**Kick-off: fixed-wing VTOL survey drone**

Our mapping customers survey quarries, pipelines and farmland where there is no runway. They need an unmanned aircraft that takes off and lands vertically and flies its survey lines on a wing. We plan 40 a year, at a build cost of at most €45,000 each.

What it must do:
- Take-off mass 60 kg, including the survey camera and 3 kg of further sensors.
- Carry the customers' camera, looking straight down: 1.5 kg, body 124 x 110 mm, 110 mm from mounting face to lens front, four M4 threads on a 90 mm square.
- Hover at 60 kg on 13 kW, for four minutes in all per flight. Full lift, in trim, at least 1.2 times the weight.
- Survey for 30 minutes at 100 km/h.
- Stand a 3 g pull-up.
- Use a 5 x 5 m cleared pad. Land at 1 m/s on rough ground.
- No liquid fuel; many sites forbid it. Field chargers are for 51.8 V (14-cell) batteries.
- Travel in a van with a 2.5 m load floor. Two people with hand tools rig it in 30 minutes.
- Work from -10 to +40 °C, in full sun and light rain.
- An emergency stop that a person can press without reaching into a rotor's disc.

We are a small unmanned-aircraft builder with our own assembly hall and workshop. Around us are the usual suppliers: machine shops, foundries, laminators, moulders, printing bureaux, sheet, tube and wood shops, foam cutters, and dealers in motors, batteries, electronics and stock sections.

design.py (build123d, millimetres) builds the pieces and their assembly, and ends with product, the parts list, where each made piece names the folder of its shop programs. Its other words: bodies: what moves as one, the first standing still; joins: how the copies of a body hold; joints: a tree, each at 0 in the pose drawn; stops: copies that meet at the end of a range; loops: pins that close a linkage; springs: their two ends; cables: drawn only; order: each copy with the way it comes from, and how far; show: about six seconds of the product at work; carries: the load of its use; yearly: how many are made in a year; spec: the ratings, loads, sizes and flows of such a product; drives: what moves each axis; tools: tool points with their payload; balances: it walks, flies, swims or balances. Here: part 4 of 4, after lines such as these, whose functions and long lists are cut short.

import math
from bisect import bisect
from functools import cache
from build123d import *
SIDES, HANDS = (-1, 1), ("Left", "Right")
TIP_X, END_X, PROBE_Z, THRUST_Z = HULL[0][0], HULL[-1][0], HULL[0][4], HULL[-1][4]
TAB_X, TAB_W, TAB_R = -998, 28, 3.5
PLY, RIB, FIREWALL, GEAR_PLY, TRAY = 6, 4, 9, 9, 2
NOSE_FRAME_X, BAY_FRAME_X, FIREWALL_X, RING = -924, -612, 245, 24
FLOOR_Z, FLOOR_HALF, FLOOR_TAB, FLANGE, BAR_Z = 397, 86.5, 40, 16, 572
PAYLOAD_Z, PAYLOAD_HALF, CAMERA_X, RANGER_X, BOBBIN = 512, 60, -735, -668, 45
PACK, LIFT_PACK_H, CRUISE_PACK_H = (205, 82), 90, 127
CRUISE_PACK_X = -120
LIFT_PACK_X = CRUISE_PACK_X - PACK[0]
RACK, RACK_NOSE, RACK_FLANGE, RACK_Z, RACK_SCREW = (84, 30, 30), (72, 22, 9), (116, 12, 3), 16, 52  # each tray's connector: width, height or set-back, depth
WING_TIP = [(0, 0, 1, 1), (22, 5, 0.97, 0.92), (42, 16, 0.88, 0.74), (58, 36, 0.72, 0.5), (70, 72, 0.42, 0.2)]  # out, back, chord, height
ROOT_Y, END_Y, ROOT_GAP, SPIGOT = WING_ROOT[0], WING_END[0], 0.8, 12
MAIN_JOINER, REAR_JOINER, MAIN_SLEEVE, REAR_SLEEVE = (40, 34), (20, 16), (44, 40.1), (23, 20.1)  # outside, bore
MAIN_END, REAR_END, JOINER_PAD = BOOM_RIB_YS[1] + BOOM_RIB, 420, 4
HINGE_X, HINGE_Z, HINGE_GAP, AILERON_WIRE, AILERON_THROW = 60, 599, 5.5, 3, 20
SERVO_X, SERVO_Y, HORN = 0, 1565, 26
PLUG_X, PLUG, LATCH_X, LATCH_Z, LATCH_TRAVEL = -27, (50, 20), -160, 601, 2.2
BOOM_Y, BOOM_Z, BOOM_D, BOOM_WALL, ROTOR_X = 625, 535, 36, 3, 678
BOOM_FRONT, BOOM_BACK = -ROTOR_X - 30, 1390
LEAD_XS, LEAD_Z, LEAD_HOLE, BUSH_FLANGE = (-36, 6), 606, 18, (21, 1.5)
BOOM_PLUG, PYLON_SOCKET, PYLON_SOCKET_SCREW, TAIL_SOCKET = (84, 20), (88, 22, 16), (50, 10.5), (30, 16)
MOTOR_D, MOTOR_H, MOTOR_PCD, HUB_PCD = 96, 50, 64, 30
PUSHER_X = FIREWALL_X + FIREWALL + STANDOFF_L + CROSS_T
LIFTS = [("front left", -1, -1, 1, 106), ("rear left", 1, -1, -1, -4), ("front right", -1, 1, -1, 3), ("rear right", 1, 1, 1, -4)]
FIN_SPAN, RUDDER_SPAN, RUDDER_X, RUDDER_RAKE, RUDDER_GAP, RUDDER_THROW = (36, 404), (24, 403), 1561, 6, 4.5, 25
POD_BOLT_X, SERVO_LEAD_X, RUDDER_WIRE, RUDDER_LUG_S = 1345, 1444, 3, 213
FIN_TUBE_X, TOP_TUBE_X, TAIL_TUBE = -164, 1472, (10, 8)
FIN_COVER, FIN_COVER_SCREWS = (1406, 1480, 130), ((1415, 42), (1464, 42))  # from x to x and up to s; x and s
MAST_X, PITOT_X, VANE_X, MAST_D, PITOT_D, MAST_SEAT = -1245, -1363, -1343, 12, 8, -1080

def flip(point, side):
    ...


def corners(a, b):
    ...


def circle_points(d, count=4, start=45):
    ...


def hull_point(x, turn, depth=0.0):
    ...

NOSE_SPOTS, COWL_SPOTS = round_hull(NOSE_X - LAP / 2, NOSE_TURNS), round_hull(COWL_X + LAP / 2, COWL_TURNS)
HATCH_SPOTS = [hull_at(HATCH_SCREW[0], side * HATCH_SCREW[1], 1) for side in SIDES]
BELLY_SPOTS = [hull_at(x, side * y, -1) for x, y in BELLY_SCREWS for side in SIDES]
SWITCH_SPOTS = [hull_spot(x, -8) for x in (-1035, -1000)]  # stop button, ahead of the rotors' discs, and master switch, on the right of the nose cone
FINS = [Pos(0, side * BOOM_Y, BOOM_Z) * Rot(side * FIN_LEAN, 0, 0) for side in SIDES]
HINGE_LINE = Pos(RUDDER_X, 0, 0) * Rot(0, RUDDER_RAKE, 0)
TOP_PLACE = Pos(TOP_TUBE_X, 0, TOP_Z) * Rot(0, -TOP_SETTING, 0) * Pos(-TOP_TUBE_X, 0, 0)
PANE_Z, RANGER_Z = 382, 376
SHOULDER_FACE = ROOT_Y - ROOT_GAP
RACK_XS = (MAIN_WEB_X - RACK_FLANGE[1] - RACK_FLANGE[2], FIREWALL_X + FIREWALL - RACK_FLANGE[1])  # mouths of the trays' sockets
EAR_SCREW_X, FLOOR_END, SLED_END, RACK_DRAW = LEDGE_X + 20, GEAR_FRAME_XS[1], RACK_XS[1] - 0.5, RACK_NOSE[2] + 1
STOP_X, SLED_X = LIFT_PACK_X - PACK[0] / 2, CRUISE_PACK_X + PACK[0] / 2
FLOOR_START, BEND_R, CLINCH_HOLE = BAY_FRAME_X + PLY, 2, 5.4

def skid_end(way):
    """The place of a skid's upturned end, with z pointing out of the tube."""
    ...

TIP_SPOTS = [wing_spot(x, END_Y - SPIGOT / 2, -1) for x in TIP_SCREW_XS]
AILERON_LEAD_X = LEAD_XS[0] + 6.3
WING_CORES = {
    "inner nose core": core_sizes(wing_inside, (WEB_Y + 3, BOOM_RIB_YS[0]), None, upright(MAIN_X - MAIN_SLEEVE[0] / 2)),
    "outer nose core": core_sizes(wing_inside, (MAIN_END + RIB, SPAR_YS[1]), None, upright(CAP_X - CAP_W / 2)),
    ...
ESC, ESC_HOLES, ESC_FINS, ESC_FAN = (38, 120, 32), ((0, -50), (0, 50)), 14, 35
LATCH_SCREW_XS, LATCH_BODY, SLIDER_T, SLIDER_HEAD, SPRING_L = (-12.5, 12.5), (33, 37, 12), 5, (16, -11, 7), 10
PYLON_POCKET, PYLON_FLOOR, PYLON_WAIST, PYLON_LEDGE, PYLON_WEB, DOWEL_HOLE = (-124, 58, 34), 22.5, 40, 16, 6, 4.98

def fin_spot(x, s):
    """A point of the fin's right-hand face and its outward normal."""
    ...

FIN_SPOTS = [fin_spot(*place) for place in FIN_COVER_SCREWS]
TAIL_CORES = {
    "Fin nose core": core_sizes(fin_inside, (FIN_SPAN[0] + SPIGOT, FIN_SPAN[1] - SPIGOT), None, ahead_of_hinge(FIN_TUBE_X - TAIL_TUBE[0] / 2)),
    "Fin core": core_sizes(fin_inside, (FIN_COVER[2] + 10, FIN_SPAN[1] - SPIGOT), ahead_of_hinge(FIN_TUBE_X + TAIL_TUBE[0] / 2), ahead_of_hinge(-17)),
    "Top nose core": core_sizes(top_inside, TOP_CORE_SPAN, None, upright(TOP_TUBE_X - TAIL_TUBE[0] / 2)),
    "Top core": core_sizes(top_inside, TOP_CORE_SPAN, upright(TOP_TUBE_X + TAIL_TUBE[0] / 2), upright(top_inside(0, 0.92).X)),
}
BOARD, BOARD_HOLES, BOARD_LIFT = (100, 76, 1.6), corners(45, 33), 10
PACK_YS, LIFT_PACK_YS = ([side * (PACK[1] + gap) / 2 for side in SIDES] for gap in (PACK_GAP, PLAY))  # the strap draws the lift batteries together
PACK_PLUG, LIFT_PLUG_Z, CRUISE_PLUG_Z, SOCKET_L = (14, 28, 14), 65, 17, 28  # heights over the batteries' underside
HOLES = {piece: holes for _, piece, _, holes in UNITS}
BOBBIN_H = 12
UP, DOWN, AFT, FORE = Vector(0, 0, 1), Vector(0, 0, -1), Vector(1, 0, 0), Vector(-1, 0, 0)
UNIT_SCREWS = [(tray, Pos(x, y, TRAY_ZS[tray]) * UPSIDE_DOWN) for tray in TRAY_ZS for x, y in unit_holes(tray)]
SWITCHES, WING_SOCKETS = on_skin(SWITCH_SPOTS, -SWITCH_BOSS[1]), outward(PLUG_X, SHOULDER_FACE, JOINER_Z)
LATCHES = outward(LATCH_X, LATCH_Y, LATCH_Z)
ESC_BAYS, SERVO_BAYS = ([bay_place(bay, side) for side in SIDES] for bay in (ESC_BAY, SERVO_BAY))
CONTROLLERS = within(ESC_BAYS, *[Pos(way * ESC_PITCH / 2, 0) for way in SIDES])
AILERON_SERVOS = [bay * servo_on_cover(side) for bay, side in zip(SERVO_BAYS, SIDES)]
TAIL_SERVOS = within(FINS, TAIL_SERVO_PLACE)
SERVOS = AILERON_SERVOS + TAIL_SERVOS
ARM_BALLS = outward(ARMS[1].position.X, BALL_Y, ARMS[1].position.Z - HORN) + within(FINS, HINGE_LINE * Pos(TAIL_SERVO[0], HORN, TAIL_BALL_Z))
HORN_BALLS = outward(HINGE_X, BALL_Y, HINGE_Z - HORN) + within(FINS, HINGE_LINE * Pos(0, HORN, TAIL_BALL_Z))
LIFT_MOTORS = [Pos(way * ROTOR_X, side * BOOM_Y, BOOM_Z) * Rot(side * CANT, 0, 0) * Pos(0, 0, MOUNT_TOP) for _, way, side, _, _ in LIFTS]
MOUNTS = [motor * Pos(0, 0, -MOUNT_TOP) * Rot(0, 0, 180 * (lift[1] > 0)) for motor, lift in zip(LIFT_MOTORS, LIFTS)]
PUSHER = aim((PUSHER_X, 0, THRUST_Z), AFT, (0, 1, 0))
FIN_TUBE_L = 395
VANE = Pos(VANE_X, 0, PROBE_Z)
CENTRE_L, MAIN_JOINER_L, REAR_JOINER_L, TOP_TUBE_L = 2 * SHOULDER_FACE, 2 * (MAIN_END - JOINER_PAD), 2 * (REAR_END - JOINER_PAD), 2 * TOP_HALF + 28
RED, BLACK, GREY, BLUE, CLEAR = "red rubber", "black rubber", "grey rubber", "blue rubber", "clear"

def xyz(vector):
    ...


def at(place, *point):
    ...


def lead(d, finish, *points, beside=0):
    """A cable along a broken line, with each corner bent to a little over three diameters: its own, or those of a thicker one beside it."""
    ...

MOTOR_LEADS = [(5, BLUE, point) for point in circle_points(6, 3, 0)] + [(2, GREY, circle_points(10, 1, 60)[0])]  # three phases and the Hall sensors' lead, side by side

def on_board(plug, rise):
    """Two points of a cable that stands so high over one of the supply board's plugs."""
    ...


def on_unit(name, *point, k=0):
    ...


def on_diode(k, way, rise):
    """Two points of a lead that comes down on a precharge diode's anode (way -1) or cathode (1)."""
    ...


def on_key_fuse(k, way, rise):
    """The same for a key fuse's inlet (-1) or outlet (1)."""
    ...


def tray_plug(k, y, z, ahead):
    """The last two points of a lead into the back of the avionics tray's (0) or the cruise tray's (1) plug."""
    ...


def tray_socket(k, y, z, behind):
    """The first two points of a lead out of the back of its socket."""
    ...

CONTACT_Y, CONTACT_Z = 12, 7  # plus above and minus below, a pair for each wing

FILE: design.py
def lift_supply():
    """Plus and minus run side by side all the way, so that the compasses see little of them."""
    x, z = STOP_X - PACK_PLUG[0], FLOOR_Z + TRAY + LIFT_PLUG_Z
    turn, (left, right) = x - 32, LIFT_PACK_YS
    return [lead(8, RED, (x, left - 4.5, z), (turn, left - 4.5, z), (turn, left - 4.5, 560), (-345, left - 4.5, 560), (-313, -43, 560)),
            lead(8, BLACK, (x, left + 4.5, z), (turn, left + 4.5, z), (turn, left + 4.5, 560), (-350, left + 4.5, 560), (-303, -17, 560)),
            lead(8, RED, (x, right - 4.5, z), (turn, right - 4.5, z), (turn, right - 4.5, 572), (-365, -26, 572), (-313, -36, 562)),
            lead(8, BLACK, (x, right + 4.5, z), (turn, right + 4.5, z), (turn, right + 4.5, 572), (-361, -17, 572), (-303, -10, 562)),
            lead(10, RED, (-262, -39, 562), (-250, -39, 596), (-217, -42, 594)),
            *[lead(8, RED, (-183, -42 + 4 * side, 594), (-166, -34 + 10 * side, 594), *tray_plug(0, side * CONTACT_Y, CONTACT_Z, 22)) for side in SIDES],
            *[lead(8, BLACK, (-267, -13 + 4 * side, 560), (-240, -9, 554 + 4.5 * side), (-172, -9, 554 + 4.5 * side), *tray_plug(0, side * CONTACT_Y, -CONTACT_Z, 22)) for side in SIDES],
            lead(2, RED, (-105, -70, 547), (-97, -70, 547), (-97, -84, 558), (-240, -84, 552), (-254, -80, 547)),
            lead(2, RED, (-169, -70, 547), (-177, -72, 547), (-177, -72, 566), *on_diode(0, -1, 15)),
            lead(2, RED, *on_diode(0, 1, 24)[::-1], (-172, -68, 596), (-185, -45, 596))]


def cruise_supply():
    x, z = SOCKET_L / 2, FLOOR_Z + TRAY + CRUISE_PLUG_Z
    left, right = PACK_YS
    return [lead(6, RED, (x, left - 7, z), (36, left - 7, z), (73, -65, 425)),
            lead(6, RED, (x, right - 7, z), (36, right - 7, z), (42, -34, 437), (73, -59, 425)),
            lead(6, BLACK, (x, left + 7, z), (47, left + 7, z), (47, 30, 424), (47, 59, 424)),
            lead(6, BLACK, (x, right + 7, z), (24, right + 7, z), (44, 62, 425)),
            lead(6, BLACK, (80, 62, 423), (98, 62, 423)),
            lead(6, RED, (125, -62, 425), (118, -58, 461), (83, -11, 456)),
            lead(6, RED, (109, -5, 456), (112, 39, 471), (112, 39, 433)),
            lead(2, RED, (198, -8, 410), (206, -8, 410), (203, -43, 410)),
            lead(2, RED, (134, -8, 410), (126, -8, 410), (126, -22, 422), *on_diode(1, -1, 8)),
            lead(2, RED, *on_diode(1, 1, 14)[::-1], (128, -18, 428), (126, -8, 456), (112, -8, 456)),
            *[lead(5, BLUE, (160 + 12 * k, 30, 422), *tray_plug(1, y, CONTACT_Z, 51 - 12 * k)) for k, y in enumerate((-CONTACT_Y, 0, CONTACT_Y))],
            lead(2, GREY, (196, 30, 410), *tray_plug(1, 20, -CONTACT_Z, 15)),
            *[lead(d, finish, *tray_socket(1, y - CONTACT_Y, dz + 3, 22 - dz), (RACK_XS[1] + RACK[2] + 22 - dz, y, THRUST_Z + dz), (PUSHER_X, y, THRUST_Z + dz), beside=5)
              for d, finish, (dz, y) in MOTOR_LEADS]]


def sensing():
    """Each power module lies in its rail's return, taps the rail's voltage, reads its batteries' thermistors and reports to the autopilot."""
    x, z, low = STOP_X - PACK_PLUG[0], FLOOR_Z + TRAY + LIFT_PLUG_Z, FLOOR_Z + TRAY + CRUISE_PLUG_Z
    return [*[lead(2, GREY, (x, y + 11, z), (x - 20, y + 11, z), (x - 20, y + 11, 549), (-350, -13 + 3 * side, 547), (-311, -13 + 3 * side, 547)) for y, side in zip(LIFT_PACK_YS, SIDES)],
            lead(2, RED, (-260, -36, 560), (-262, -27, 572), (-283, -18, 572), (-283, -18, 560)),
            lead(3, GREY, (-285, -8, 560), (-285, -8, 592), (-214, 37, 590), on_unit("Autopilot", -38, -15, 12)),
            lead(2, GREY, (SOCKET_L / 2, PACK_YS[0] + 14, low - 9), (25, PACK_YS[0] + 14, low - 9), (25, 55, low - 9), (36, 55, low - 9)),
            lead(2, GREY, (SOCKET_L / 2, PACK_YS[1] + 17, low - 9), (36, PACK_YS[1] + 17, low - 9)),
            lead(2, RED, (122, -62, 424), (100, -48, 440), (60, -40, 440), (60, 57, 440), (60, 57, 423)),
            lead(2.5, GREY, (64, 66, 423), (64, 66, 444), (170, 20, 444), *tray_plug(1, 26, 10, 16))]


def low_voltage():
    return [lead(3, RED, (-258, -42, 560), *on_key_fuse(0, -1, 16)),
            lead(3, BLACK, (-270, -16, 560), (-270, -24, 580), (-264, -61, 580), (-264, -61, 556)),
            lead(4, RED, (-306, -61, 556), (-306, -61, 578), *on_board("lift in", 22)),
            lead(3, RED, (128, -62, 424), *on_key_fuse(1, -1, 16)),
            lead(3, RED, *on_key_fuse(1, 1, 23)[::-1], (186, -36, 436), *tray_plug(1, -34, 10, 14)),
            lead(3, RED, (190, -57, 419), (190, -57, 442), *tray_plug(1, -28, 4, 14)),
            lead(3, BLACK, (172, 39, 433), (172, 39, 450), (172, -57, 450), (172, -57, 419)),
            lead(4, RED, (156, -57, 419), (156, -57, 444), (176, -22, 436), *tray_plug(1, -22, 10, 16)),
            lead(2.5, GREY, (160, 45, 433), (160, 45, 462), (188, 20, 462), *tray_plug(1, 20, 11, 14)),
            lead(3, GREY, (122, 0, 432), (150, 4, 432), *tray_plug(1, 6, -CONTACT_Z, 16)),
            lead(6, GREY, *tray_socket(0, 0, 0, 150), (205, 30, 457), (296, 30, 457), *tray_socket(1, 30, 0, 24)[::-1]),
            lead(4, RED, *on_board("cruise in", 26)[::-1], (-235, 22, 574), (-160, 26, 566), *tray_plug(0, 28, 10, 20)),
            lead(4, GREY, on_unit("Autopilot", -38, -9, 12), on_unit("Autopilot", -38, -9, 34), *on_board("signals", 20)),
            lead(3, RED, on_unit("Autopilot", -27, -11, 12), on_unit("Autopilot", -27, -11, 42), *on_board("5 V", 30)),
            lead(3, GREY, on_unit("Autopilot", 27, -11, 12), on_unit("Autopilot", 27, -11, 30), *tray_plug(0, 36, 10, 14)),
            lead(3, GREY, (-173, -42, 548), (-150, -40, 548), *tray_plug(0, -36, -CONTACT_Z, 14))]


def nose_leads():
    """They run along the right longeron, clear of the batteries' way out, and go slack as the tray is drawn."""
    starts = [[on_unit("Autopilot", x, y, 12), on_unit("Autopilot", x, y, z)] for x, y, z in ((-38, 7, 57), (-38, 11, 57), (-38, 15, 57), (-27, 15, 57), (-27, 7, 64), (-27, 11, 64))]
    starts += [[*on_board("camera", 52)[::-1], (-270, 40, 606)], [*on_board("stop", 46)[::-1], (-276, 48, 600)], [*on_board("second stop", 46)[::-1]],
               [(-227, -42, 574), (-242, -30, 574), (-250, 50, 606)], [(-254, -76, 550), (-234, -76, 550), (-236, -66, 610), (-256, 56, 612)], [*tray_plug(0, 22, 10, 34)[::-1], (-170, 20, 606), (-250, 62, 616)],
               [*on_key_fuse(0, 1, 44)[::-1], (-226, -56, 620), (-262, 54, 622)]]
    ends = [[(-640, 56, 538), (-645, 27, 521)],  # rear GNSS receiver
            [(-646, 80, 542), (-650, 76, 460), (-664, 0, 440), (-664, 0, RANGER_Z + 22)],  # rangefinder
            [(-660, 78, 543), (-780, 24, 526), (-809, 8, 521)],  # airspeed sensor
            [(-680, 80, 543), (-850, 50, 526), (-868, 27, 520)],  # front GNSS receiver
            [(-660, 50, 548), (-765, -30, 530), (-787, -34, 522)],  # radio
            [(-660, 58, 548), (-722, 14, 548), (-722, 14, PAYLOAD_Z - BOBBIN_H)],  # camera, trigger and data
            [(-660, 66, 548), (-742, 14, 548), (-742, 14, PAYLOAD_Z - BOBBIN_H)]]  # camera, supply
    ends += [[(-700, 66 + 4 * k, 553), (-900, 32 + 4 * k, 550), at(SWITCHES[k // 3], 0, 4 * (k % 3 - 1), -48), at(SWITCHES[k // 3], 0, 4 * (k % 3 - 1), -32)]
             for k in range(6)]  # the stop button's two poles and the coils; the master switch's lift outlet, its cruise pole and its lift inlet
    lane = [(-300, 74, 584), (-350, 74, 584), (-420, 103, 552), (-460, 103, 541), (-565, 103, 541), (-612, 88, 543)]
    leads = [lead(3, GREY, *start, *[Vector(p) + Vector(0, k % 4, k // 4) * 3.6 for p in lane], *end) for k, (start, end) in enumerate(zip(starts, ends))]
    mouth = MAST_X + 25
    hoses = [lead(3, CLEAR, (-820, 4 * side, 535), (-820, 4 * side, 548), (-930, 1.7 * side, 548), (-1040, 1.7 * side, PROBE_Z + 1), (mouth, 1.7 * side, PROBE_Z + 1)) for side in SIDES]
    return leads + hoses + [lead(1.5, GREY, (-826, 0, 528), (-826, 0, 543), (-930, 0, 543), (-1040, 0, PROBE_Z - 1.8), (VANE_X, 0, PROBE_Z - 1.8))]


def wing_leads(k):
    side, socket, plug, leads = SIDES[k], SHOULDER_FACE - 16, ROOT_Y + 14, []

    def run(d, finish, *points, **more):
        leads.append(lead(d, finish, *[flip(p, side) for p in points], **more))
    # These three hang in a loop, so that the wing socket can be drawn out of the shoulder and changed
    for d, finish, y, z, behind, pin in ((8, RED, CONTACT_Y, CONTACT_Z, 50, -11), (8, BLACK, CONTACT_Y, -CONTACT_Z, 74, 11), (5, GREY, 32, 0, 62, 0)):
        start, turn = tray_socket(0, y, z, behind)
        run(d, finish, start, turn, (turn.X, 68, turn.Z), (PLUG_X + pin, 96, 603), (PLUG_X + pin, socket, 603))
    leads.append(lead(5, GREY, *on_board(HANDS[k].lower(), 36 - 8 * k)[::-1], (-225, 8 + 8 * k, 578 - 4 * k), (-175, 8 + 8 * k, 576 - 4 * k), *tray_plug(0, 2 + 18 * k, 0, 22)))
    top = BOOM_Z + PYLON_FLOOR + PYLON_SOCKET[2]
    for way, controller, hole, motor in zip(SIDES, CONTROLLERS[2:], LEAD_XS, LIFT_MOTORS[2:]):
        for dx, finish in ((-4, BLACK), (4, RED)):
            x, end = PLUG_X + 14 * way + dx, at(controller, 2 * dx, -ESC[1] / 2, 24)
            run(6, finish, (x, plug, 603), (x, 417, 603), end)
        run(2.5, GREY, (PLUG_X + 3 * way, plug, 599), (PLUG_X + 3 * way, 420, 599), at(controller, -14 * way, -ESC[1] / 2, 18))
        for d, finish, (dx, dy) in MOTOR_LEADS:
            x, y, low, end = hole + way * dx, BOOM_Y + dy, BOOM_Z + dx - 1, way * (ROTOR_X - dx)
            run(d, finish, (x, at(controller, 0, ESC[1] / 2).Y, LEAD_Z + dy), (x, y, LEAD_Z + dy), (x, y, top), beside=5)
            run(d, finish, (x, y, BOOM_Z + PYLON_FLOOR - 1.3), (x, y, low), (end, y, low), at(motor, -way * dx, dy), beside=5)

    def over_controllers(start, x):
        return (start, plug, 611), (start, 330, 611), (x if x < PLUG_X else -8, 417, 611), (x, 440, 620), (x, 570, 620), (x, 588, LEAD_Z)
    x = LEAD_XS[1] - 6.3
    run(3, GREY, *over_controllers(PLUG_X - 2, AILERON_LEAD_X), (AILERON_LEAD_X, 1490, 604), at(AILERON_SERVOS[1], 14, 0, -38))
    run(3, GREY, *over_controllers(PLUG_X + 2, x), (x, BOOM_Y, LEAD_Z), (x, BOOM_Y, top))
    run(3, GREY, (x, BOOM_Y, BOOM_Z + PYLON_FLOOR - 1.3), (x, BOOM_Y, BOOM_Z - 10), (BOOM_BACK - 14, BOOM_Y, BOOM_Z - 10))
    run(3, GREY, *[at(FINS[1], *p) for p in ((BOOM_BACK + 0.3 + TAIL_SOCKET[1], 0, -6), (SERVO_LEAD_X, 0, -6))], at(TAIL_SERVOS[1], 5, 0, -38))
    return leads


# ---------------------------------------------------------------- the product

WHITE, DARK, WOOD, ALLOY = "#eeeef2 paint", "#1b1b1d paint", "birch", "aluminium"
AL6061, AL5052, STAINLESS = "aluminium 6061-T6", "aluminium 5052-H32", "stainless steel 304"


def made(material, finish, *names):
    return {name: {"folder": name.lower().replace(" ", "_").replace("-", "_"), "material": material, "finish": finish} for name in names}


def standard(size, *names, finish="blackened steel"):
    return {name: {"bought": size, "finish": finish} for name in names}


def bought(what, material, finish, grams, *threads, **more):
    return {"bought": what, "material": material, "finish": finish, "grams": grams, **({"threads": list(threads)} if threads else {}), **more}


def tapped(d, points, z0, z1, male=False):
    pitch = {3: 0.5, 4: 0.7, 5: 0.8, 19: 1}[d]
    return [{"male": male, "d": d, "pitch": pitch, "from": xyz((x, y, z0)), "to": xyz((x, y, z1))} for x, y in points]


def unit(name, what, grams, finish="black plastic", material="ABS"):
    return {name: bought(what, material, finish, grams, *tapped(3, HOLES[name], 0, 6))}


def carbon(size, length, kind="carbon tube"):
    return bought(f"{kind} {size[0]} x {size[1]} x {length:.0f}", "carbon fibre", DARK, round(0.00122 * (size[0] ** 2 - size[1] ** 2) * length))


def motor(duty, what):
    return {f"{duty} motor stator": bought(what, "steel", DARK, 420, *tapped(5, circle_points(MOTOR_PCD), 0, 7)),
            f"{duty} motor winding": bought(what, "copper", "copper", 180),
            f"{duty} motor bell": bought(what, "steel", DARK, 340, *tapped(4, circle_points(HUB_PCD), MOTOR_H, MOTOR_H - 9)),
            f"{duty} bearing outer ring": bought(what, "steel", "steel", 7), f"{duty} bearing inner ring": bought(what, "steel", "steel", 4)}


def handed(*names):
    return [f"{hand} {name}" for name in names for hand in HANDS]


CENTRE = [(0, 0)]
SERVO = "digital servo 8.4 V 3.5 N m, steel gears 300:1, magnetic encoder, sealed"
ROD_ENDS, VANE_UNIT = "pushrod M3 with two ball links", "flow vane with Hall angle sensor"
SEAM_STRIPS = ("Front keel strip", "Middle keel strip", "Rear keel strip", "Front crown strip", "Rear crown strip")
MODULE, WING_WAYS, TRAY_WAYS = "Hall-effect power module 60 V {} A with two thermistor inputs, CAN", "2 x 300 A and 12 signal contacts", "4 x 300 A and 32 signal contacts"
BOOM_WAYS = "6 x 170 A and 13 signal contacts"
PIECES = {
    **made("PC", WHITE, "Hatch", "Top skin", "Right-hand fin skin", "Left-hand fin skin", *handed("side", "upper skin", "lower skin")),
    **made("PA12", WHITE, "Nose cone", "Cowl", "Belly panel", "Fin pod", "Fin cover", "Fin spar", "Ruddervator",
           *handed("shoulder", "wing tip", "servo cover", "inner aileron", "outer aileron", "tail corner")),
    **made("PA12", "white plastic", "Nose ring", "Cowl ring", "Hatch tongue", "Coaming", "Belly rim", "Front gear block", "Rear gear block", *SEAM_STRIPS),
    **made("PA12", DARK, "Front saddle", "Rear saddle", "Skid plug", "Wear pad", "Foot blend", "Spinner"),
    **made("foam", "white plastic", *handed(*WING_CORES), *TAIL_CORES),
    **made("plywood", WOOD, "Nose frame", "Bay frame", "Front gear frame", "Main spar frame", "Rear spar frame", "Rear gear frame", "Firewall", "Longeron", "Hatch rail", "Hatch hoop",
           "Inner web", "Main web", "Rear web", "Bay stringer", "Root rib", "Inner rib", "Inner hinge rib", "Servo rib", "Outer hinge rib", "Sleeve stop", "Main sleeve stop",
           "Controller frame", "Servo frame"),
    **made(AL5052, ALLOY, "Battery tray", "Payload tray", "Avionics tray", "Cruise tray", "Yoke", "Controller plate"),
    **made(AL6061, ALLOY, "Battery stop", "Torque arm", "Inner boom rib", "Outer boom rib", "Hardpoint", "Latch housing", "Latch slider", "Boom plug", "Pusher standoff", "Pusher cross"),
    **made(AL6061, DARK, "Boom cap", "Pylon", "Clamp cap", "Motor mount", "Pod sleeve", "Rotor plate"),
    **made(AL6061, WHITE, "Probe mast"),
    **made(AL5052, DARK, "Skid"),
    **made("PA6", "#1b1b1d plastic", "Gear arch"),
    **made(STAINLESS, "stainless steel", "Latch pin", "Latch spring", "Aileron wire", "Rudder wire"),
    **made("foam", "black rubber", "Hatch gasket", "Battery pad", "Main joiner pad", "Rear joiner pad"),
    **made("FR4", "green plastic", "Supply board"),

    **motor("Lift", "brushless outrunner motor 96 x 50, 14S 51.8 V 7 kW, 150 rpm/V, with Hall sensors"),
    **motor("Cruise", "brushless outrunner motor 96 x 50, 14S 51.8 V 5 kW, 150 rpm/V, with Hall sensors"),
    "Anticlockwise rotor": bought("carbon propeller 27 x 13 CCW", "carbon fibre", "#8b8d92 paint", 110),
    "Clockwise rotor": bought("carbon propeller 27 x 13 CW", "carbon fibre", "#8b8d92 paint", 110),
    "Pusher propeller": bought("carbon propeller 21 x 16", "carbon fibre", "#3c3d40 paint", 105),
    "Servo case": bought(SERVO, "aluminium", DARK, 72),
    "Servo output": bought(SERVO, "steel", "steel", 4, *tapped(3, CENTRE, 4.5, -3)),
    "Servo arm": bought("servo arm 26 mm, 25-tooth spline", "aluminium", ALLOY, 4, *tapped(3, [(HORN, 0)], 6, 1)),
    "Pushrod": bought(ROD_ENDS, "steel", "steel", 7), "Tail pushrod": bought(ROD_ENDS, "steel", "steel", 10), "Link ball": bought(ROD_ENDS, "steel", "steel", 1),
    "Pitot tube": bought("pitot-static tube 8 mm", "aluminium", WHITE, 9),
    "Vane post": bought(VANE_UNIT, "PA6", WHITE, 2), "Vane": bought(VANE_UNIT, "PA6", WHITE, 2),

    "Lift battery": bought("LiPo battery 14S 51.8 V 11 Ah 25C in ABS case with handle, with protection and thermistor", "lithium polymer", "#27406e plastic", 3100),
    "Cruise battery": bought("semi-solid Li-ion battery 14S 51.8 V 25 Ah 5C in ABS case with handle, with protection and thermistor", "lithium ion", "#4c5157 plastic", 5300),
    "Lift strap": bought("hook-and-loop battery strap 25 mm", "webbing", "black plastic", 22, flexible=True),
    **unit("Battery socket", "blind-mate battery socket, 2 x 100 A", 30, material="PA6-GF30"),
    "Lift controller": bought("brushless motor controller 14S 60 V 160 A with heat sink and fan", "aluminium", DARK, 230, *tapped(3, ESC_HOLES, 0, 6)),
    **unit("Cruise controller", "brushless motor controller 14S 60 V 160 A with heat sink", 300, DARK, "aluminium"),
    **unit("Lift fuse", "bolt-down fuse 400 A 70 V in holder", 90), **unit("Cruise fuse", "bolt-down fuse 125 A 70 V in holder", 90),
    **unit("Lift power module", MODULE.format(600), 70), **unit("Cruise power module", MODULE.format(150), 45),
    **unit("Lift contactor", "DC contactor 500 A 72 V, coil 8 V with economiser and suppressor diode", 330), **unit("Cruise contactor", "DC contactor 200 A 72 V, coil 8 V with economiser and suppressor diode", 260),
    **unit("Precharge resistor", "resistor 100 ohm 50 W in aluminium case", 30, "brass", "aluminium"),
    **unit("Precharge diode", "rectifier diode 200 V 6 A, potted, with solder posts", 6), **unit("Key fuse", "mini blade fuse 5 A 70 V in bolt-down holder", 6),
    **unit("Regulator", "step-down regulator 60 V to 8.4 V 12 A, with fused input lead", 60, ALLOY, "aluminium"),
    **unit("Autopilot", "autopilot 5 V with three damped IMUs and barometer", 80, "#d9731a plastic"),
    **unit("Radio", "telemetry radio 900 MHz 5 V 1 W with antenna", 60),
    **unit("GNSS receiver", "RTK GNSS receiver 5 V with compass", 50),
    **unit("Airspeed sensor", "differential pressure sensor 5 V", 10),
    "Rangefinder": bought("laser rangefinder 5 V 100 m", "ABS", "black plastic", 20),
    "Camera": bought("aerial survey camera 100 MP with 35 mm lens, 8 V 14 W", "aluminium", DARK, 1500, *tapped(4, corners(BOBBIN, BOBBIN), 0, -8)),
    "Camera mount": bought("rubber vibration mount 15 x 12 M4", "steel", "black rubber", 7, *tapped(4, CENTRE, 0, -6, True), *tapped(4, CENTRE, BOBBIN_H, BOBBIN_H - 7)),
    "Camera window": bought("optical window 84 x 2", "glass", "clear", 28),
    "Stop switch": bought("latching emergency stop button 19 mm, two poles 5 A", "steel", "red plastic", 22, *tapped(19, CENTRE, 0, -14, True)),
    "Master switch": bought("key switch 19 mm, two poles 60 V DC 5 A", "steel", "steel", 30, *tapped(19, CENTRE, 0, -14, True)),
    "Switch nut": bought("panel nut M19 x 1", "steel", "steel", 3, *tapped(19, CENTRE, 0, 3)),
    "Wing socket": bought(f"blind-mate socket, {WING_WAYS}", "PA6-GF30", "black plastic", 40),
    "Wing plug": bought(f"blind-mate plug, {WING_WAYS}", "PA6-GF30", "black plastic", 40),
    **unit("Tray plug", f"blind-mate plug, {TRAY_WAYS}", 90, material="PA6-GF30"), "Tray socket": bought(f"blind-mate socket, {TRAY_WAYS}", "PA6-GF30", "black plastic", 90),
    "Boom connector": bought(f"blind-mate plug, {BOOM_WAYS}", "PA6-GF30", "black plastic", 40), "Pylon socket": bought(f"blind-mate socket, {BOOM_WAYS}", "PA6-GF30", "black plastic", 45),
    "Tail plug": bought("blind-mate plug, 3 x 5 A", "PA6-GF30", "black plastic", 8), "Tail socket": bought("blind-mate socket, 3 x 5 A", "PA6-GF30", "black plastic", 8),
    "Motor lead bush": bought("flanged cable bush 18 x 16 x 8", "PA6", "black plastic", 1), "Rib bush": bought("flanged cable bush 18 x 16 x 6", "PA6", "black plastic", 1),
    "Hinge bush": bought("sintered bronze bush 3 x 5 x 4", "bronze", "brass", 0.4),
    "Board spacer": bought("hexagon spacer M3 x 10", "brass", "brass", 2, *tapped(3, CENTRE, 0, BOARD_LIFT)),

    "Main joiner": carbon(MAIN_JOINER, MAIN_JOINER_L), "Rear joiner": carbon(REAR_JOINER, REAR_JOINER_L),
    "Main centre sleeve": carbon(MAIN_SLEEVE, CENTRE_L), "Rear centre sleeve": carbon(REAR_SLEEVE, CENTRE_L),
    "Main wing sleeve": carbon(MAIN_SLEEVE, MAIN_END - ROOT_Y, "carbon torque tube, wound at 45 degrees,"), "Rear wing sleeve": carbon(REAR_SLEEVE, REAR_END - ROOT_Y),
    **{name: carbon((BOOM_D, BOOM_D - 2 * BOOM_WALL), BOOM_BACK - BOOM_FRONT, "high-modulus carbon tube, ground to h9,") for name in handed("boom")},
    "Fin tube": carbon(TAIL_TUBE, FIN_TUBE_L), "Top tube": carbon(TAIL_TUBE, TOP_TUBE_L),
    "Spar cap": bought("pultruded carbon strip 16 x 3 x 1900", "carbon fibre", DARK, 140),

    **standard("TAPPING 2.2x6.5", "Nose screw", "Cowl screw", "Tip screw", "Fin cover screw", finish=WHITE),
    **standard("TAPPING 2.9x9.5", "Belly screw", "Tray screw", "Tray socket screw", "Wing socket screw", "Plate screw", "Cover screw", "Servo screw", finish="zinc steel"),
    **standard("ISO7380 M3x6", "Unit screw", "Board screw", "Controller screw"), **standard("ISO7380 M3x8", "Spline screw, thread lock", "Pylon socket screw, thread lock"),
    **standard("ISO7380 M4x8", "Sled screw", "Camera screw"), **standard("ISO7380 M4x10", "Hatch screw", finish=WHITE),
    **standard("ISO7380 M4x22", "Rotor screw, thread lock"), **standard("ISO7380 M4x30", "Propeller screw, thread lock"), **standard("ISO10642 M4x50", "Pod screw", finish=WHITE),
    **standard("ISO7380 M5x10", "Mount pin screw, thread lock", "Cruise motor screw, thread lock", finish="stainless steel"), **standard("ISO4762 M5x12", "Motor screw, thread lock"),
    **standard("ISO7380 M6x16", "Cross screw, thread lock"), **standard("ISO7380 M6x50", "Gear bolt"),
    "Stop screw": bought("knurled thumb screw M4 x 8", "steel", "zinc steel", 7, *tapped(4, CENTRE, 0, -8, True)), **standard("ISO4026 M4x6", "Wire screw, thread lock"),
    **standard("ISO4762 M3x12", "Arm screw, thread lock"), **standard("ISO4762 M3x16", "Horn screw"),
    **standard("ISO4762 M4x20", "Clamp screw, nylon patch", "Pinch screw, thread lock"), **standard("ISO4762 M4x35", "Boom cap screw", finish="stainless steel"),
    **standard("ISO4762 M4x45", "Spinner screw, thread lock"), **standard("ISO4762 M5x16", "Skid screw"),
    **standard("ISO4762 M6x20", "Firewall screw, thread lock", "Arch screw"), **standard("ISO4762 M6x25", "Pylon screw, thread lock"), **standard("ISO10642 M3x12", "Latch screw"),
    **standard("ISO10511 M3", "Horn nut", finish="zinc steel"), **standard("ISO7040 M6", "Latch nut", "Gear nut", finish="zinc steel"),
    **standard("ISO7089 M6", "Latch washer", "Firewall washer", finish="zinc steel"), **standard("CLINCH M4", "Clinch nut", finish="zinc steel"),
    **standard("INSERT M4x8", "Hatch insert", "Pod insert", "Wire insert", finish="brass"),
    **standard("ISO2338 5x16", "Boom dowel", finish="steel"),
}


def nth(k, *names):
    """The copy of each name that belongs to side or unit k, counted from 0."""
    return [f"{name}-{k + 1}" for name in names]


def lot(name, count, k=0):
    """The k-th set of count copies."""
    return [f"{name}-{k * count + i + 1}" for i in range(count)]


def own(k, *names):
    return [f"{HANDS[k]} {name}-1" for name in names]


def joined(how, these, those):
    return [[a, b, how] for a in these for b in those]


def paired(how, these, those):
    return [[a, b, how] for a, b in zip(these, those)]


def put(names, way=None, travel=60, **more):
    step = {"put": [names] if isinstance(names, str) else list(names), **more}
    return {**step, "from": xyz(way), "travel": travel} if way else step


def lay(names, *moves, **more):
    return put(names, path=[xyz(move) for move in moves], **more)


def group(name, *parts):
    return {"group": name, "steps": list(parts)}


def way_of(place, local=UP):
    return at(place, *local) - place.position


def screwed(name, spots, travel=20):
    return [put(copy, normal, travel) for copy, (_, normal) in zip(lot(name, len(spots)), spots)]


RING_FRAMES = nth(0, "Front gear frame", "Main spar frame", "Rear spar frame", "Rear gear frame")
ALL_FRAMES = RING_FRAMES + nth(0, "Bay frame", "Nose frame", "Firewall")
BOTH_SIDES, BOOM_RIBS, HINGE_RIBS = own(0, "side") + own(1, "side"), ("Inner boom rib", "Outer boom rib"), ("Inner hinge rib", "Servo rib", "Outer hinge rib")
ROTORS = ["Anticlockwise rotor-1", "Clockwise rotor-1", "Clockwise rotor-2", "Anticlockwise rotor-2"]


def motor_parts(duty, i):
    return nth(i, f"{duty} motor stator", f"{duty} motor winding", f"{duty} motor bell") + lot(f"{duty} bearing outer ring", 2, i) + lot(f"{duty} bearing inner ring", 2, i)


# Glue is thickened epoxy; where a sleeve only touches a web or frame along a line, it is a fillet on each side.
def fuselage_joins():
    return [*joined("glue", ALL_FRAMES, lot("Longeron", 2) + BOTH_SIDES), *paired("glue", lot("Longeron", 2), BOTH_SIDES), [*BOTH_SIDES, "glue"],
            *joined("glue", ["Battery tray-1"], RING_FRAMES + ["Bay frame-1"]), *paired("press", ["Battery tray-1"] * 2 + ["Cruise tray-1"] * 4, lot("Clinch nut", 6)),
            *joined("glue", ["Payload tray-1"], nth(0, "Nose frame", "Bay frame")),
            *joined("glue", lot("Yoke", 2), nth(0, "Main spar frame", "Rear spar frame", "Main centre sleeve", "Rear centre sleeve")),
            *joined("glue", BOTH_SIDES, nth(0, "Coaming", "Belly rim", "Nose ring", "Cowl ring", "Front gear block", "Rear gear block", *SEAM_STRIPS)), *paired("glue", lot("Longeron", 2), lot("Battery pad", 2)),
            *paired("glue", nth(0, "Front gear block", "Rear gear block", "Nose ring", "Cowl ring"), nth(0, "Front gear frame", "Rear gear frame", "Nose frame", "Firewall")),
            *joined("press", ["Coaming-1"], lot("Hatch insert", 2)), *joined("glue", ["Belly panel-1"], nth(0, "Camera window", "Rangefinder")),
            *joined("glue", ["Hatch-1"], nth(0, "Hatch tongue", "Hatch hoop") + lot("Hatch rail", 2)), *paired("glue", lot("Hatch rail", 2), lot("Hatch gasket", 2)),
            *paired("glue", nth(0, "Nose cone", "Probe mast", "Pitot tube"), nth(0, "Probe mast", "Pitot tube", "Vane post")),
            [*nth(0, "Lift strap", "Battery tray"), "tie"], [*nth(0, "Main centre sleeve", "Main spar frame"), "glue"],
            *joined("glue", lot("Top skin", 2), nth(0, "Top nose core", "Top core")), [*lot("Top skin", 2), "glue"]]


def side_joins(k):
    skins, fin_skins = own(k, "upper skin", "lower skin"), nth(k, "Right-hand fin skin", "Left-hand fin skin")
    boom_ribs, hinge_ribs, root = nth(k, *BOOM_RIBS), nth(k, *HINGE_RIBS), nth(k, "Root rib", "Torque arm")
    return [*joined("glue", own(k, "shoulder"), own(k, "side")), [*skins, "glue"], [*root, "glue"],
            *joined("glue", skins, root[:1] + boom_ribs + hinge_ribs + nth(k, "Inner rib", "Rear web") + own(k, *WING_CORES)),
            *joined("glue", lot("Spar cap", 2, k), nth(k, "Inner web", "Main web")), *paired("glue", lot("Spar cap", 2, k), skins[::-1]),
            *joined("glue", nth(k, "Inner web"), nth(k, "Torque arm", "Inner rib", "Inner boom rib", "Main wing sleeve")), *joined("glue", nth(k, "Main web"), boom_ribs[1:] + hinge_ribs),
            *joined("glue", nth(k, "Rear web"), nth(k, "Torque arm", "Inner rib", "Rear wing sleeve") + boom_ribs + hinge_ribs),
            *joined("glue", nth(k, "Main wing sleeve"), root + boom_ribs + nth(k, "Main sleeve stop")), *joined("glue", nth(k, "Rear wing sleeve"), root + nth(k, "Inner rib", "Sleeve stop")),
            *paired("glue", nth(k, "Main sleeve stop", "Sleeve stop"), nth(k, "Main joiner pad", "Rear joiner pad")),
            *joined("glue", lot("Hardpoint", 2, k), boom_ribs), *paired("glue", lot("Rib bush", 3, k), boom_ribs[:1] + boom_ribs), *joined("glue", nth(k, "Wing plug"), root[:1]),
            *paired("glue", nth(k, "Bay stringer", "Controller frame", "Servo frame"), skins + skins[1:]),
            *joined("glue", nth(k, "Controller frame", "Bay stringer"), nth(k, "Inner rib", "Inner boom rib")), [*nth(k, "Servo frame", "Servo rib"), "glue"],
            *joined("glue", nth(k, "Aileron wire"), own(k, "wing tip")), [*own(k, "inner aileron", "outer aileron"), "glue"],
            [*nth(k, "Pylon", "Boom dowel"), "press"], *joined("glue", own(k, "boom"), nth(k, "Boom plug", "Boom connector", "Tail plug")),
            *joined("clamp", own(k, "boom"), lot("Clamp cap", 3, k) + lot("Motor mount", 2, k)),
            *joined("glue", nth(k, "Fin pod"), fin_skins + nth(k, "Fin tube", "Fin spar", "Pod sleeve", "Tail socket")), *joined("press", nth(k, "Fin pod"), nth(k, "Pod insert", "Wire insert")),
            *joined("glue", own(k, "tail corner"), fin_skins + nth(k, "Fin tube") + lot("Top skin", 2) + ["Top tube-1"]),
            *joined("glue", nth(k, "Fin spar", "Fin nose core", "Fin core"), fin_skins), [*fin_skins, "glue"], *joined("glue", nth(k, "Ruddervator"), lot("Hinge bush", 2, k)),
            *joined("glue", nth(k, "Skid"), lot("Skid plug", 2, k) + lot("Wear pad", 2, k) + lot("Foot blend", 4, k) + lot("Gear arch", 2))]


def tray_steps(tray, *units):
    return [put(units, UP, 40), put([f"Unit screw-{i + 1}" for i, (on, _) in enumerate(UNIT_SCREWS) if on == tray], DOWN, 15)]

def frame_steps():
    return [put("Battery tray-1"), put(lot("Clinch nut", 2), DOWN, 10), *[lay(frame, DOWN * 5, AFT * 600) for frame in RING_FRAMES[:3]],
            put("Rear gear frame-1", AFT), put("Bay frame-1", FORE), *[put(nth(k, "Longeron"), (0, side, 0)) for k, side in enumerate(SIDES)], put(lot("Battery pad", 2), DOWN, 20),
            put("Tray socket-1", FORE, 40), put(lot("Tray socket screw", 2), FORE, 20), put("Nose frame-1", FORE), put("Nose ring-1", FORE),
            group("firewall", put("Firewall-1"), put(lot("Pusher standoff", 4), AFT), put(lot("Firewall washer", 4), FORE, 20), put(lot("Firewall screw, thread lock", 4), FORE, 30),
                  put("Tray socket-2", AFT, 40), put(lot("Tray socket screw", 2, 1), AFT, 20)),
            put("@firewall", AFT), put("Cowl ring-1", AFT, 100), lay(lot("Yoke", 2), FORE * 135, UP * 120),
            *[step for k, end in enumerate(("Front", "Rear")) for step in (
                group(f"{end} gear block", put(f"{end} gear block-1"), put(lot("Gear nut", 4, k), UP, 15)), put(f"@{end} gear block", DOWN))],
            group("payload tray", put("Payload tray-1"), *tray_steps("payload", *lot("GNSS receiver", 2), "Airspeed sensor-1", "Radio-1")), put("@payload tray", UP),
            put(nth(0, *SEAM_STRIPS[:3]), DOWN, 20), put(nth(0, *SEAM_STRIPS[3:]), UP, 20), put(nth(0, "Main centre sleeve", "Rear centre sleeve"), (0, -1, 0), 340)]


def drawer_steps():
    """Both trays are wired on the bench, go in through the hatch of the finished fuselage, plug themselves in, and come out the same way."""
    return [group("cruise tray", put("Cruise tray-1"), put(lot("Clinch nut", 6)[2:], UP, 10),
                  *tray_steps("cruise", *nth(0, "Cruise fuse", "Cruise contactor", "Cruise power module", "Cruise controller"), *nth(1, "Precharge resistor", "Precharge diode", "Key fuse", "Regulator", "Tray plug"), *lot("Battery socket", 2))),
            lay("@cruise tray", FORE * RACK_DRAW, UP * 3, FORE * (SLED_X - FLOOR_START - 2 - RACK_DRAW), UP * 143, FORE * 80, UP * 150), put(lot("Sled screw", 4), DOWN),
            group("avionics", put("Avionics tray-1"),
                  *tray_steps("avionics", *nth(0, "Autopilot", "Lift fuse", "Lift contactor", "Precharge resistor", "Precharge diode", "Key fuse", "Lift power module", "Regulator", "Tray plug"), *lot("Board spacer", 4)),
                  put("Supply board-1", UP), put(lot("Board screw", 4), UP, 15)),
            lay("@avionics", FORE * 22, UP * 3, FORE * 378, UP * 150), put(lot("Tray screw", 2), UP, 140)]


def skin_steps():
    parts = [put("Left side-1", (0, -1, 0), 200),
              group("coaming", put("Coaming-1"), *screwed("Hatch insert", HATCH_SPOTS)), put(["@coaming"], (0, 1, 0), 280), put("Belly rim-1", (0, 1, 0), 280),
              put("Right side-1", (0, 1, 0), 200)]
    for k, side in enumerate(SIDES):
        out, name = Vector(0, side, 0), f"{HANDS[k]} shoulder"
        parts += [group(name, put(f"{name}-1"), put(nth(k, "Latch slider"), DOWN), put(nth(k, "Latch spring"), -out, 90),
                         put(nth(k, "Latch housing"), -out, 90), put(lot("Latch screw", 2, k), out, 20)),
                   put(f"@{name}", out, 120), put(nth(k, "Wing socket"), out, 30), put(lot("Wing socket screw", 2, k), out, 20)]
    return parts


def gear_steps():
    def arch(k, end):
        return [put(nth(k, "Gear arch")), put(f"{end} saddle-1", UP), put(lot("Arch screw", 2, k), UP, 60)]
    return [group("rear arch", *arch(1, "Rear")),
            group("landing gear", *arch(0, "Front"), put(lot("Skid", 2), DOWN, 80), put("@rear arch", UP), put(lot("Skid screw", 4), DOWN, 50), put(lot("Wear pad", 4), DOWN, 20), put(lot("Foot blend", 8), UP, 10),
                  *[put([f"Skid plug-{i}", f"Skid plug-{i + 2}"], way_of(skid_end(way)), 30) for i, way in enumerate(SIDES, 1)]),
            put("@landing gear", DOWN, 100), put(lot("Gear bolt", 8), DOWN)]


def end_steps():
    return [group("cruise motor", put(motor_parts("Cruise", 0)), put("Pusher cross-1", FORE), put(lot("Cruise motor screw, thread lock", 4), FORE, 20)),
            put("@cruise motor", AFT), put(lot("Cross screw, thread lock", 4), AFT, 80), put("Cowl-1", AFT, 140), *screwed("Cowl screw", COWL_SPOTS),
            group("camera", put("Camera-1"), put(lot("Camera mount", 4), UP, 15)), put("@camera", DOWN, 200), put(lot("Camera screw", 4), UP, 20),
            group("belly panel", put("Belly panel-1"), put(nth(0, "Camera window", "Rangefinder"), UP, 80)), put("@belly panel", DOWN, 100), *screwed("Belly screw", BELLY_SPOTS),
            group("nose", put("Nose cone-1"), *[put(f"{name} switch-1", normal) for name, (_, normal) in zip(("Stop", "Master"), SWITCH_SPOTS)],
                  *screwed("Switch nut", [(p, -normal) for p, normal in SWITCH_SPOTS], 40)),
            put("@nose", FORE), *screwed("Nose screw", NOSE_SPOTS), put("Probe mast-1", FORE), put("Pitot tube-1", FORE), put(nth(0, "Vane post", "Vane"), FORE)]


def servo_steps(i):
    shaft = way_of(SERVOS[i])
    return group(f"servo {i + 1}", put(nth(i, "Servo case", "Servo output")), put(nth(i, "Servo arm"), shaft, 15), put(nth(i, "Spline screw, thread lock"), shaft, 15))


def link_steps(i, link, away):
    """A pushrod with its balls, between a servo's arm and a horn."""
    shaft = way_of(ARM_BALLS[i])
    return [lay([link] + nth(i, "Link ball") + nth(i + 4, "Link ball"), shaft, away * 30), put(nth(i, "Arm screw, thread lock", "Horn screw"), shaft, 25), put(nth(i, "Horn nut"), -shaft, 15)]


def wing_steps(k):
    out, hand = Vector(0, SIDES[k], 0), HANDS[k]
    below, beneath = way_of(ESC_BAYS[k], DOWN), way_of(SERVO_BAYS[k], DOWN)
    return [group(f"{hand} root rib", put(nth(k, "Root rib")), put(nth(k, "Wing plug"), out, 30), put(nth(k, "Latch pin"), -out, 30), put(nth(k, "Latch washer"), out, 20), put(nth(k, "Latch nut"), out, 20)),
            group(f"{hand} boom ribs", put(nth(k, "Inner boom rib")), put(lot("Hardpoint", 2, k), out, 20), put(nth(k, "Outer boom rib"), out, 20),
                  put(lot("Rib bush", 3, k)[:2], -out, 15), put(lot("Rib bush", 3, k)[2:], out, 15)),
            *[group(f"{hand} {end} stop", put(nth(k, stop)), put(nth(k, f"{end} joiner pad"), -out, 10)) for end, stop in (("Main", "Main sleeve stop"), ("Rear", "Sleeve stop"))],
            group(f"{hand} aileron", put(own(k, "inner aileron")), put(own(k, "outer aileron"), out, 20)),
            group(f"{hand} tip", put(own(k, "wing tip")), put(nth(k, "Aileron wire"), -out, 30)),
            servo_steps(k),
            group(f"{hand} servo", put(own(k, "servo cover")), put(f"@servo {k + 1}", -beneath), put(lot("Servo screw", 4, k), out, 25)),
            group(f"{hand} controllers", put(nth(k, "Controller plate")), put(lot("Lift controller", 2, k), -below, 30), put(lot("Controller screw", 4, k), below, 15)),
            group(f"{hand} wing", put(nth(k, "Main wing sleeve")), put(f"@{hand} boom ribs", out, 70), put(nth(k, "Torque arm"), -out, 30), put(f"@{hand} root rib", -out, 40),
                  put(nth(k, "Inner web"), AFT, 20), put(nth(k, "Rear web"), DOWN), put(nth(k, "Inner rib"), UP, 80), put(nth(k, "Rear wing sleeve"), -out, 300),
                  put(f"@{hand} Main stop", out, 20), put(f"@{hand} Rear stop", out, 20), put(nth(k, "Main web"), DOWN), put(nth(k, *HINGE_RIBS), UP, 80), put(nth(k, "Bay stringer"), UP, 20),
                  put(f"Spar cap-{2 * k + 1}", DOWN, 20), put(f"Spar cap-{2 * k + 2}", UP, 20), put(nth(k, "Controller frame", "Servo frame"), DOWN),
                  put(own(k, "lower skin"), DOWN), put(own(k, *WING_CORES), UP, 70), put(own(k, "upper skin"), UP), put(f"@{hand} aileron", AFT, 120), put(f"@{hand} tip", out, 860),
                  *[put(copy, normal, 20) for copy, (_, normal) in zip(lot("Tip screw", 2, k), TIP_SPOTS)],
                  put(f"@{hand} servo", beneath), put(lot("Cover screw", 4, k), beneath, 20), put(f"@{hand} controllers", below), put(lot("Plate screw", 4, k), below, 20),
                  *link_steps(k, f"Pushrod-{k + 1}", DOWN)),
            put(f"@{hand} wing", out, 520, aside={f"Latch slider-{k + 1}": [0, 0, LATCH_TRAVEL]})]


def boom_steps(k):
    hand, drives = HANDS[k], []
    for i, way, travel in ((2 * k, FORE, 80), (2 * k + 1, AFT, 760)):
        right, shaft = way_of(MOUNTS[i], (0, 1, 0)), way_of(MOUNTS[i])
        drives += [put(nth(i, "Motor mount"), way, travel), put(nth(2 * i, "Mount pin screw, thread lock"), -right, 30), put(nth(2 * i + 1, "Mount pin screw, thread lock") + nth(i, "Pinch screw, thread lock"), right, 30),
                   put(nth(i, "Motor lead bush"), shaft, 20), put(motor_parts("Lift", i), shaft), put(lot("Motor screw, thread lock", 4, i), -shaft)]
    return [group(f"{hand} pylon", put(nth(k, "Pylon")), put(nth(k, "Boom dowel"), DOWN, 30), put(nth(k, "Pylon socket"), UP, 40), put(lot("Pylon socket screw, thread lock", 2, k), UP, 40)),
            put(f"@{hand} pylon", DOWN), put(lot("Pylon screw, thread lock", 2, k), DOWN),
            group(f"{hand} boom", put(own(k, "boom")), put(nth(k, "Boom connector"), UP, 20), put(nth(k, "Tail plug"), AFT, 30), *drives,
                  put(nth(k, "Boom plug"), FORE, 30), put(nth(k, "Boom cap"), FORE, 30), put(nth(k, "Boom cap screw"), FORE, 50)),
            put(f"@{hand} boom", DOWN, 100), put(lot("Clamp cap", 3, k), DOWN, 40), put(lot("Clamp screw, nylon patch", 12, k), DOWN, 40)]


def fin_steps(k):
    hand, hinge, flank = HANDS[k], way_of(FINS[k] * HINGE_LINE), way_of(FINS[k], (0, 1, 0))
    lower_bush, upper_bush = lot("Hinge bush", 2, k)
    swing = {"at": xyz(at(FINS[k], *fin_spot(sum(FIN_COVER[:2]) / 2, FIN_COVER[2])[0])), "axis": xyz(AFT), "angle": 2}
    return [group(f"{hand} ruddervator", put(nth(k, "Ruddervator")), put(lower_bush, -hinge, 10), put(upper_bush, hinge, 10)),
            servo_steps(k + 2),
            group(f"{hand} fin", put(nth(k, "Fin pod")), put(nth(k, "Pod insert"), way_of(FINS[k]), 40), put(nth(k, "Wire insert"), -hinge, 20),
                  put(nth(k, "Tail socket"), FORE, 130), put(nth(k, "Pod sleeve"), FORE, 110), put(f"@servo {k + 3}", hinge), put(lot("Servo screw", 4, k + 2), hinge, 25),
                  put(nth(k, "Fin spar"), hinge), put(f"@{hand} ruddervator", way_of(FINS[k] * HINGE_LINE, AFT), 140), put(nth(k, "Rudder wire"), -hinge, 430),
                  put(nth(k, "Wire screw, thread lock"), -hinge, 20), put(nth(k, "Fin tube"), hinge, 430), put(own(k, "tail corner"), hinge),
                  put(nth(k, "Left-hand fin skin"), -flank), put(nth(k, "Fin nose core", "Fin core"), flank, 40), put(nth(k, "Right-hand fin skin"), flank),
                  lay(nth(k, "Fin cover"), way_of(FINS[k], (0, 0.2, -7)), flank * 30, turn=swing),
                  *[put(copy, way_of(FINS[k], normal), 20) for copy, (_, normal) in zip(lot("Fin cover screw", 2, k), FIN_SPOTS)],
                  *link_steps(k + 2, f"Tail pushrod-{k + 1}", flank))]


def tail_steps():
    return [*fin_steps(0), *fin_steps(1),
            group("tail", put("Top tube-1"), put("@Left fin", (0, -1, 0)), put("@Right fin", (0, 1, 0)),
                  put("Top skin-2", way_of(TOP_PLACE, DOWN), 30), put(nth(0, "Top nose core", "Top core"), way_of(TOP_PLACE), 30), put("Top skin-1", way_of(TOP_PLACE), 30)),
            put("@tail", AFT, 130), *[put(nth(k, "Pod screw"), way_of(FINS[k], DOWN)) for k in (0, 1)]]


def flight_steps():
    def pack_in(name, x):
        ahead = BAY_FRAME_X + PLY + 2 + PACK[0] / 2 - x  # a lift battery then rises until its plug clears the payload tray's floor
        return [lay(copy, AFT * (ahead + 15), UP * (123 - LIFT_PLUG_Z), FORE * 15, UP * 280) if name == "Lift battery" else lay(copy, AFT * ahead, UP * 280) for copy in lot(name, 2)]
    return [*[step for i, shaft in enumerate(map(way_of, LIFT_MOTORS)) for step in (
                put(ROTORS[i], shaft), put(nth(i, "Rotor plate"), shaft, 20), put(lot("Rotor screw, thread lock", 4, i), shaft, 40))],
            put("Pusher propeller-1", AFT), put("Rotor plate-5", AFT, 20), put(lot("Propeller screw, thread lock", 4), AFT, 40), put("Spinner-1", AFT), put("Spinner screw, thread lock-1", AFT, 80),
            *pack_in("Cruise battery", CRUISE_PACK_X), *pack_in("Lift battery", LIFT_PACK_X), put("Lift strap-1", in_place="wound"), lay("Battery stop-1", FORE * 20, UP * 280), put(lot("Stop screw", 2), UP, 20),
            group("hatch", put("Hatch-1"), put("Hatch tongue-1", DOWN), put("Hatch hoop-1", DOWN, 140), put(lot("Hatch rail", 2), DOWN, 30), put(lot("Hatch gasket", 2), DOWN, 20)),
            lay("@hatch", (14, 0, 8), UP * 150, turn={"at": xyz(hull_point(TAB_X - 18, 90)), "axis": [0, -1, 0], "angle": 2}), *screwed("Hatch screw", HATCH_SPOTS)]


def hinge(name, on, point, axis, throw=None, **more):
    return {"name": name, "type": "hinge", "on": on, "moves": name, "at": xyz(point), "axis": xyz(axis), **({"range": [-throw, throw]} if throw else {}), **more}


def drive(joint, fixed, moving, rated, peak, speed):
    return {"joint": joint, "by": [fixed, moving], "rated": rated, "peak": peak, "speed": speed}


BODIES, JOINTS, LOOPS, DRIVES, LATCH_STOPS, SPRINGS = {"airframe": ["Battery tray-1"]}, [], [], [], [], []
for i, (name, _, _, hand, _) in enumerate(LIFTS):
    BODIES[f"{name} rotor"] = [ROTORS[i], *nth(i, "Lift motor bell", "Rotor plate"), *lot("Lift bearing inner ring", 2, i), *lot("Rotor screw, thread lock", 4, i)]
    JOINTS.append(hinge(f"{name} rotor", "airframe", LIFT_MOTORS[i].position, way_of(LIFT_MOTORS[i]) * hand))
    DRIVES.append(drive(f"{name} rotor", *nth(i, "Lift motor stator", "Lift motor bell"), 6, 10, 6300 * 6))
BODIES["pusher"] = [*nth(0, "Cruise motor bell", "Pusher propeller", "Spinner", "Spinner screw, thread lock"), "Rotor plate-5", *lot("Cruise bearing inner ring", 2), *lot("Propeller screw, thread lock", 4)]
JOINTS.append(hinge("pusher", "airframe", PUSHER.position, FORE))
DRIVES.append(drive("pusher", *nth(0, "Cruise motor stator", "Cruise motor bell"), 6, 9, 7000 * 6))
for k, hand in enumerate(name.lower() for name in HANDS):
    span, line = Vector(0, 1, 0), way_of(FINS[k] * HINGE_LINE)
    for surface, i, axis, throw, pivot, link, flap in (
            ("aileron", k, span, AILERON_THROW, (HINGE_X, SIDES[k] * SERVO_Y, HINGE_Z), "Pushrod", own(k, "inner aileron", "outer aileron")),
            ("ruddervator", k + 2, line, RUDDER_THROW, at(FINS[k] * HINGE_LINE, 0, 0, RUDDER_LUG_S), "Tail pushrod", nth(k, "Ruddervator") + lot("Hinge bush", 2, k))):
        name = f"{hand} {surface}"
        BODIES.update({f"{name} servo": nth(i, "Servo output", "Spline screw, thread lock", "Servo arm", "Link ball", "Arm screw, thread lock"), f"{name} rod": nth(k, link),
                       name: flap + nth(i, "Horn screw", "Horn nut") + nth(i + 4, "Link ball")})
        JOINTS += [hinge(f"{name} servo", "airframe", SERVOS[i].position, axis, throw), hinge(f"{name} rod", f"{name} servo", ARM_BALLS[i].position, axis), hinge(name, "airframe", pivot, axis)]
        LOOPS.append({"between": [f"{name} rod", name], "at": xyz(HORN_BALLS[i].position), "axis": xyz(axis)})
        DRIVES.append(drive(f"{name} servo", *nth(i, "Servo case", "Servo output"), 1.5, 3.5, 400))
    name = f"{hand} wing latch"
    BODIES[name] = nth(k, "Latch slider")
    JOINTS.append({"name": name, "type": "slide", "on": "airframe", "moves": name, "at": xyz(LATCHES[k].position), "axis": xyz(UP), "range": [0, LATCH_TRAVEL]})
    LATCH_STOPS += [{"joint": name, "at": end, "between": nth(k, "Latch slider", "Latch housing")} for end in (0, LATCH_TRAVEL)]
    SPRINGS.append({"copy": f"Latch spring-{k + 1}", "from": [name, xyz(at(LATCHES[k], 0, SLIDER_HEAD[2], -SLIDER_T / 2 - 0.1))],
                    "to": ["airframe", xyz(at(LATCHES[k], 0, SLIDER_HEAD[2] + SPRING_L, -SLIDER_T / 2 - 0.1))]})
BODIES["vane"] = ["Vane-1"]
JOINTS.append(hinge("vane", "airframe", VANE.position, UP, holds_by="load"))


def rotors(turns):
    return {f"{lift[0]} rotor": 360 * turns for lift in LIFTS}


def surfaces(roll, left, right):
    return {"left aileron servo": roll, "right aileron servo": -roll, "left ruddervator servo": left, "right ruddervator servo": right}


product = {
    "name": "VT-3 fixed-wing VTOL survey drone",
    "yearly": 40,
    "pieces": PIECES,
    "bodies": BODIES,
    "joins": fuselage_joins() + side_joins(0) + side_joins(1),
    "joints": JOINTS,
    "loops": LOOPS,
    "stops": LATCH_STOPS,
    "springs": SPRINGS,
    "drives": DRIVES,
    "tools": [{"on": "Payload tray-1", "at": [CAMERA_X, 0, PAYLOAD_Z], "payload_kg": 3}],
    "balances": True,
    # Lift rail, 51.8 V, 250 A in hover and 540 A briefly: two lift batteries (8 mm leads) - lift fuse (10 mm) and contactor, power module in the return - the avionics tray's plug and socket -
    #   wing sockets and plugs (8 mm, a pair to each wing) - a controller for each lift motor (6 mm), which also runs its own fan - three phases (5 mm) and the Hall sensors' lead (2 mm)
    #   to the pylon socket, and from the boom connector through the boom. The controllers brake the rotors electrically.
    # Cruise rail, 51.8 V, 100 A: two cruise batteries - their sockets - cruise fuse - cruise contactor, power module in the return - cruise controller (6 mm) - three phases (5 mm) and
    #   the Hall sensors' lead (2 mm) through the cruise tray's plug and socket, with bullet plugs at the motor. A loom (6 mm) joins the two trays' sockets and carries all else between them.
    # Power modules: current by Hall effect, voltage from the fuse's stud (2 mm), temperature from each battery's plug (2 mm) - autopilot (3 mm; 2.5 mm to the cruise tray's plug).
    # Master switch, 51.8 V, 3 A, a pole for each rail: fuse's stud - 5 A key fuse - switch (3 mm, out and back) - that rail's regulator, and its resistor and diode, which precharge
    #   the controllers (2 mm). The diode keeps a shut contactor from feeding the regulator. Off, it leaves nothing live beyond the contactors' studs; the batteries are changed so.
    # Servo rail, 8.4 V, 12 A: both regulators - supply board (4 mm), which changes over by ideal diodes and has a fuse for each servo - a loom to each wing socket (5 mm) - aileron
    #   servo, and by pylon socket, boom and tail socket the ruddervator servo (3 mm, supply and signal; the encoders are in the servos).
    # Camera, 8.4 V, 1.7 A: from a fused outlet of the supply board (3 mm).
    # Stop button, 8.4 V, 2 A to pull in and 0.5 A to hold: two paths side by side, each with its own 3 A fuse, on-delay, plug, lead and pole of the button, and either of which bears it all -
    #   the coils of both contactors (3 mm), which so wait for the precharge. Pressed, it leaves all five motors only the precharge current; released, it starts none, since they are armed by radio.
    # Two 5 V rails, 1.5 A each: supply board - autopilot (3 mm; 4 mm for the servo and lift signals) - radio, both GNSS receivers, airspeed sensor, rangefinder and the
    #   camera's trigger (3 mm each) and the cruise controller's signal (3 mm, then 2.5 mm). Two hoses and the vane's lead run from the airspeed sensor through the probe.
    "cables": lift_supply() + cruise_supply() + sensing() + low_voltage() + nose_leads() + wing_leads(0) + wing_leads(1),
    "order": [*frame_steps(), *skin_steps(), *drawer_steps(), *gear_steps(), *end_steps(), put(nth(0, "Main joiner", "Rear joiner"), (0, -1, 0), 850),
              *wing_steps(0), *wing_steps(1), *boom_steps(0), *boom_steps(1), *tail_steps(), *flight_steps()],
    "show": [{"move": surfaces(AILERON_THROW, RUDDER_THROW, -RUDDER_THROW), "seconds": 0.6},
             {"move": surfaces(-AILERON_THROW, -RUDDER_THROW, RUDDER_THROW), "seconds": 0.8},
             {"move": {**surfaces(0, 0, 0), **rotors(3)}, "seconds": 1.5, "steady": True},
             {"move": {**rotors(6), "pusher": 1080, "vane": 20}, "seconds": 1.5, "steady": True},
             {"move": {**surfaces(12, 15, 15), "pusher": 1800, "vane": -15}, "seconds": 0.9, "steady": True},
             {"move": {**surfaces(0, 0, 0), "pusher": 2520, "vane": 0}, "seconds": 0.9, "steady": True}],
    "spec": {"grams": 60000, "volts": 51.8, "watts": 13000, "size": [None, 2 * (END_Y + WING_TIP[-1][0]), None],
             "loads": [*[{"on": f"Motor mount-{i + 1}", "newtons": 235, "way": xyz(UP)} for i in range(4)], {"on": "Pusher cross-1", "newtons": 140, "way": xyz(FORE)}]},
    "carries": [{"on": ["Payload tray-1"], "newtons": 45}],
}
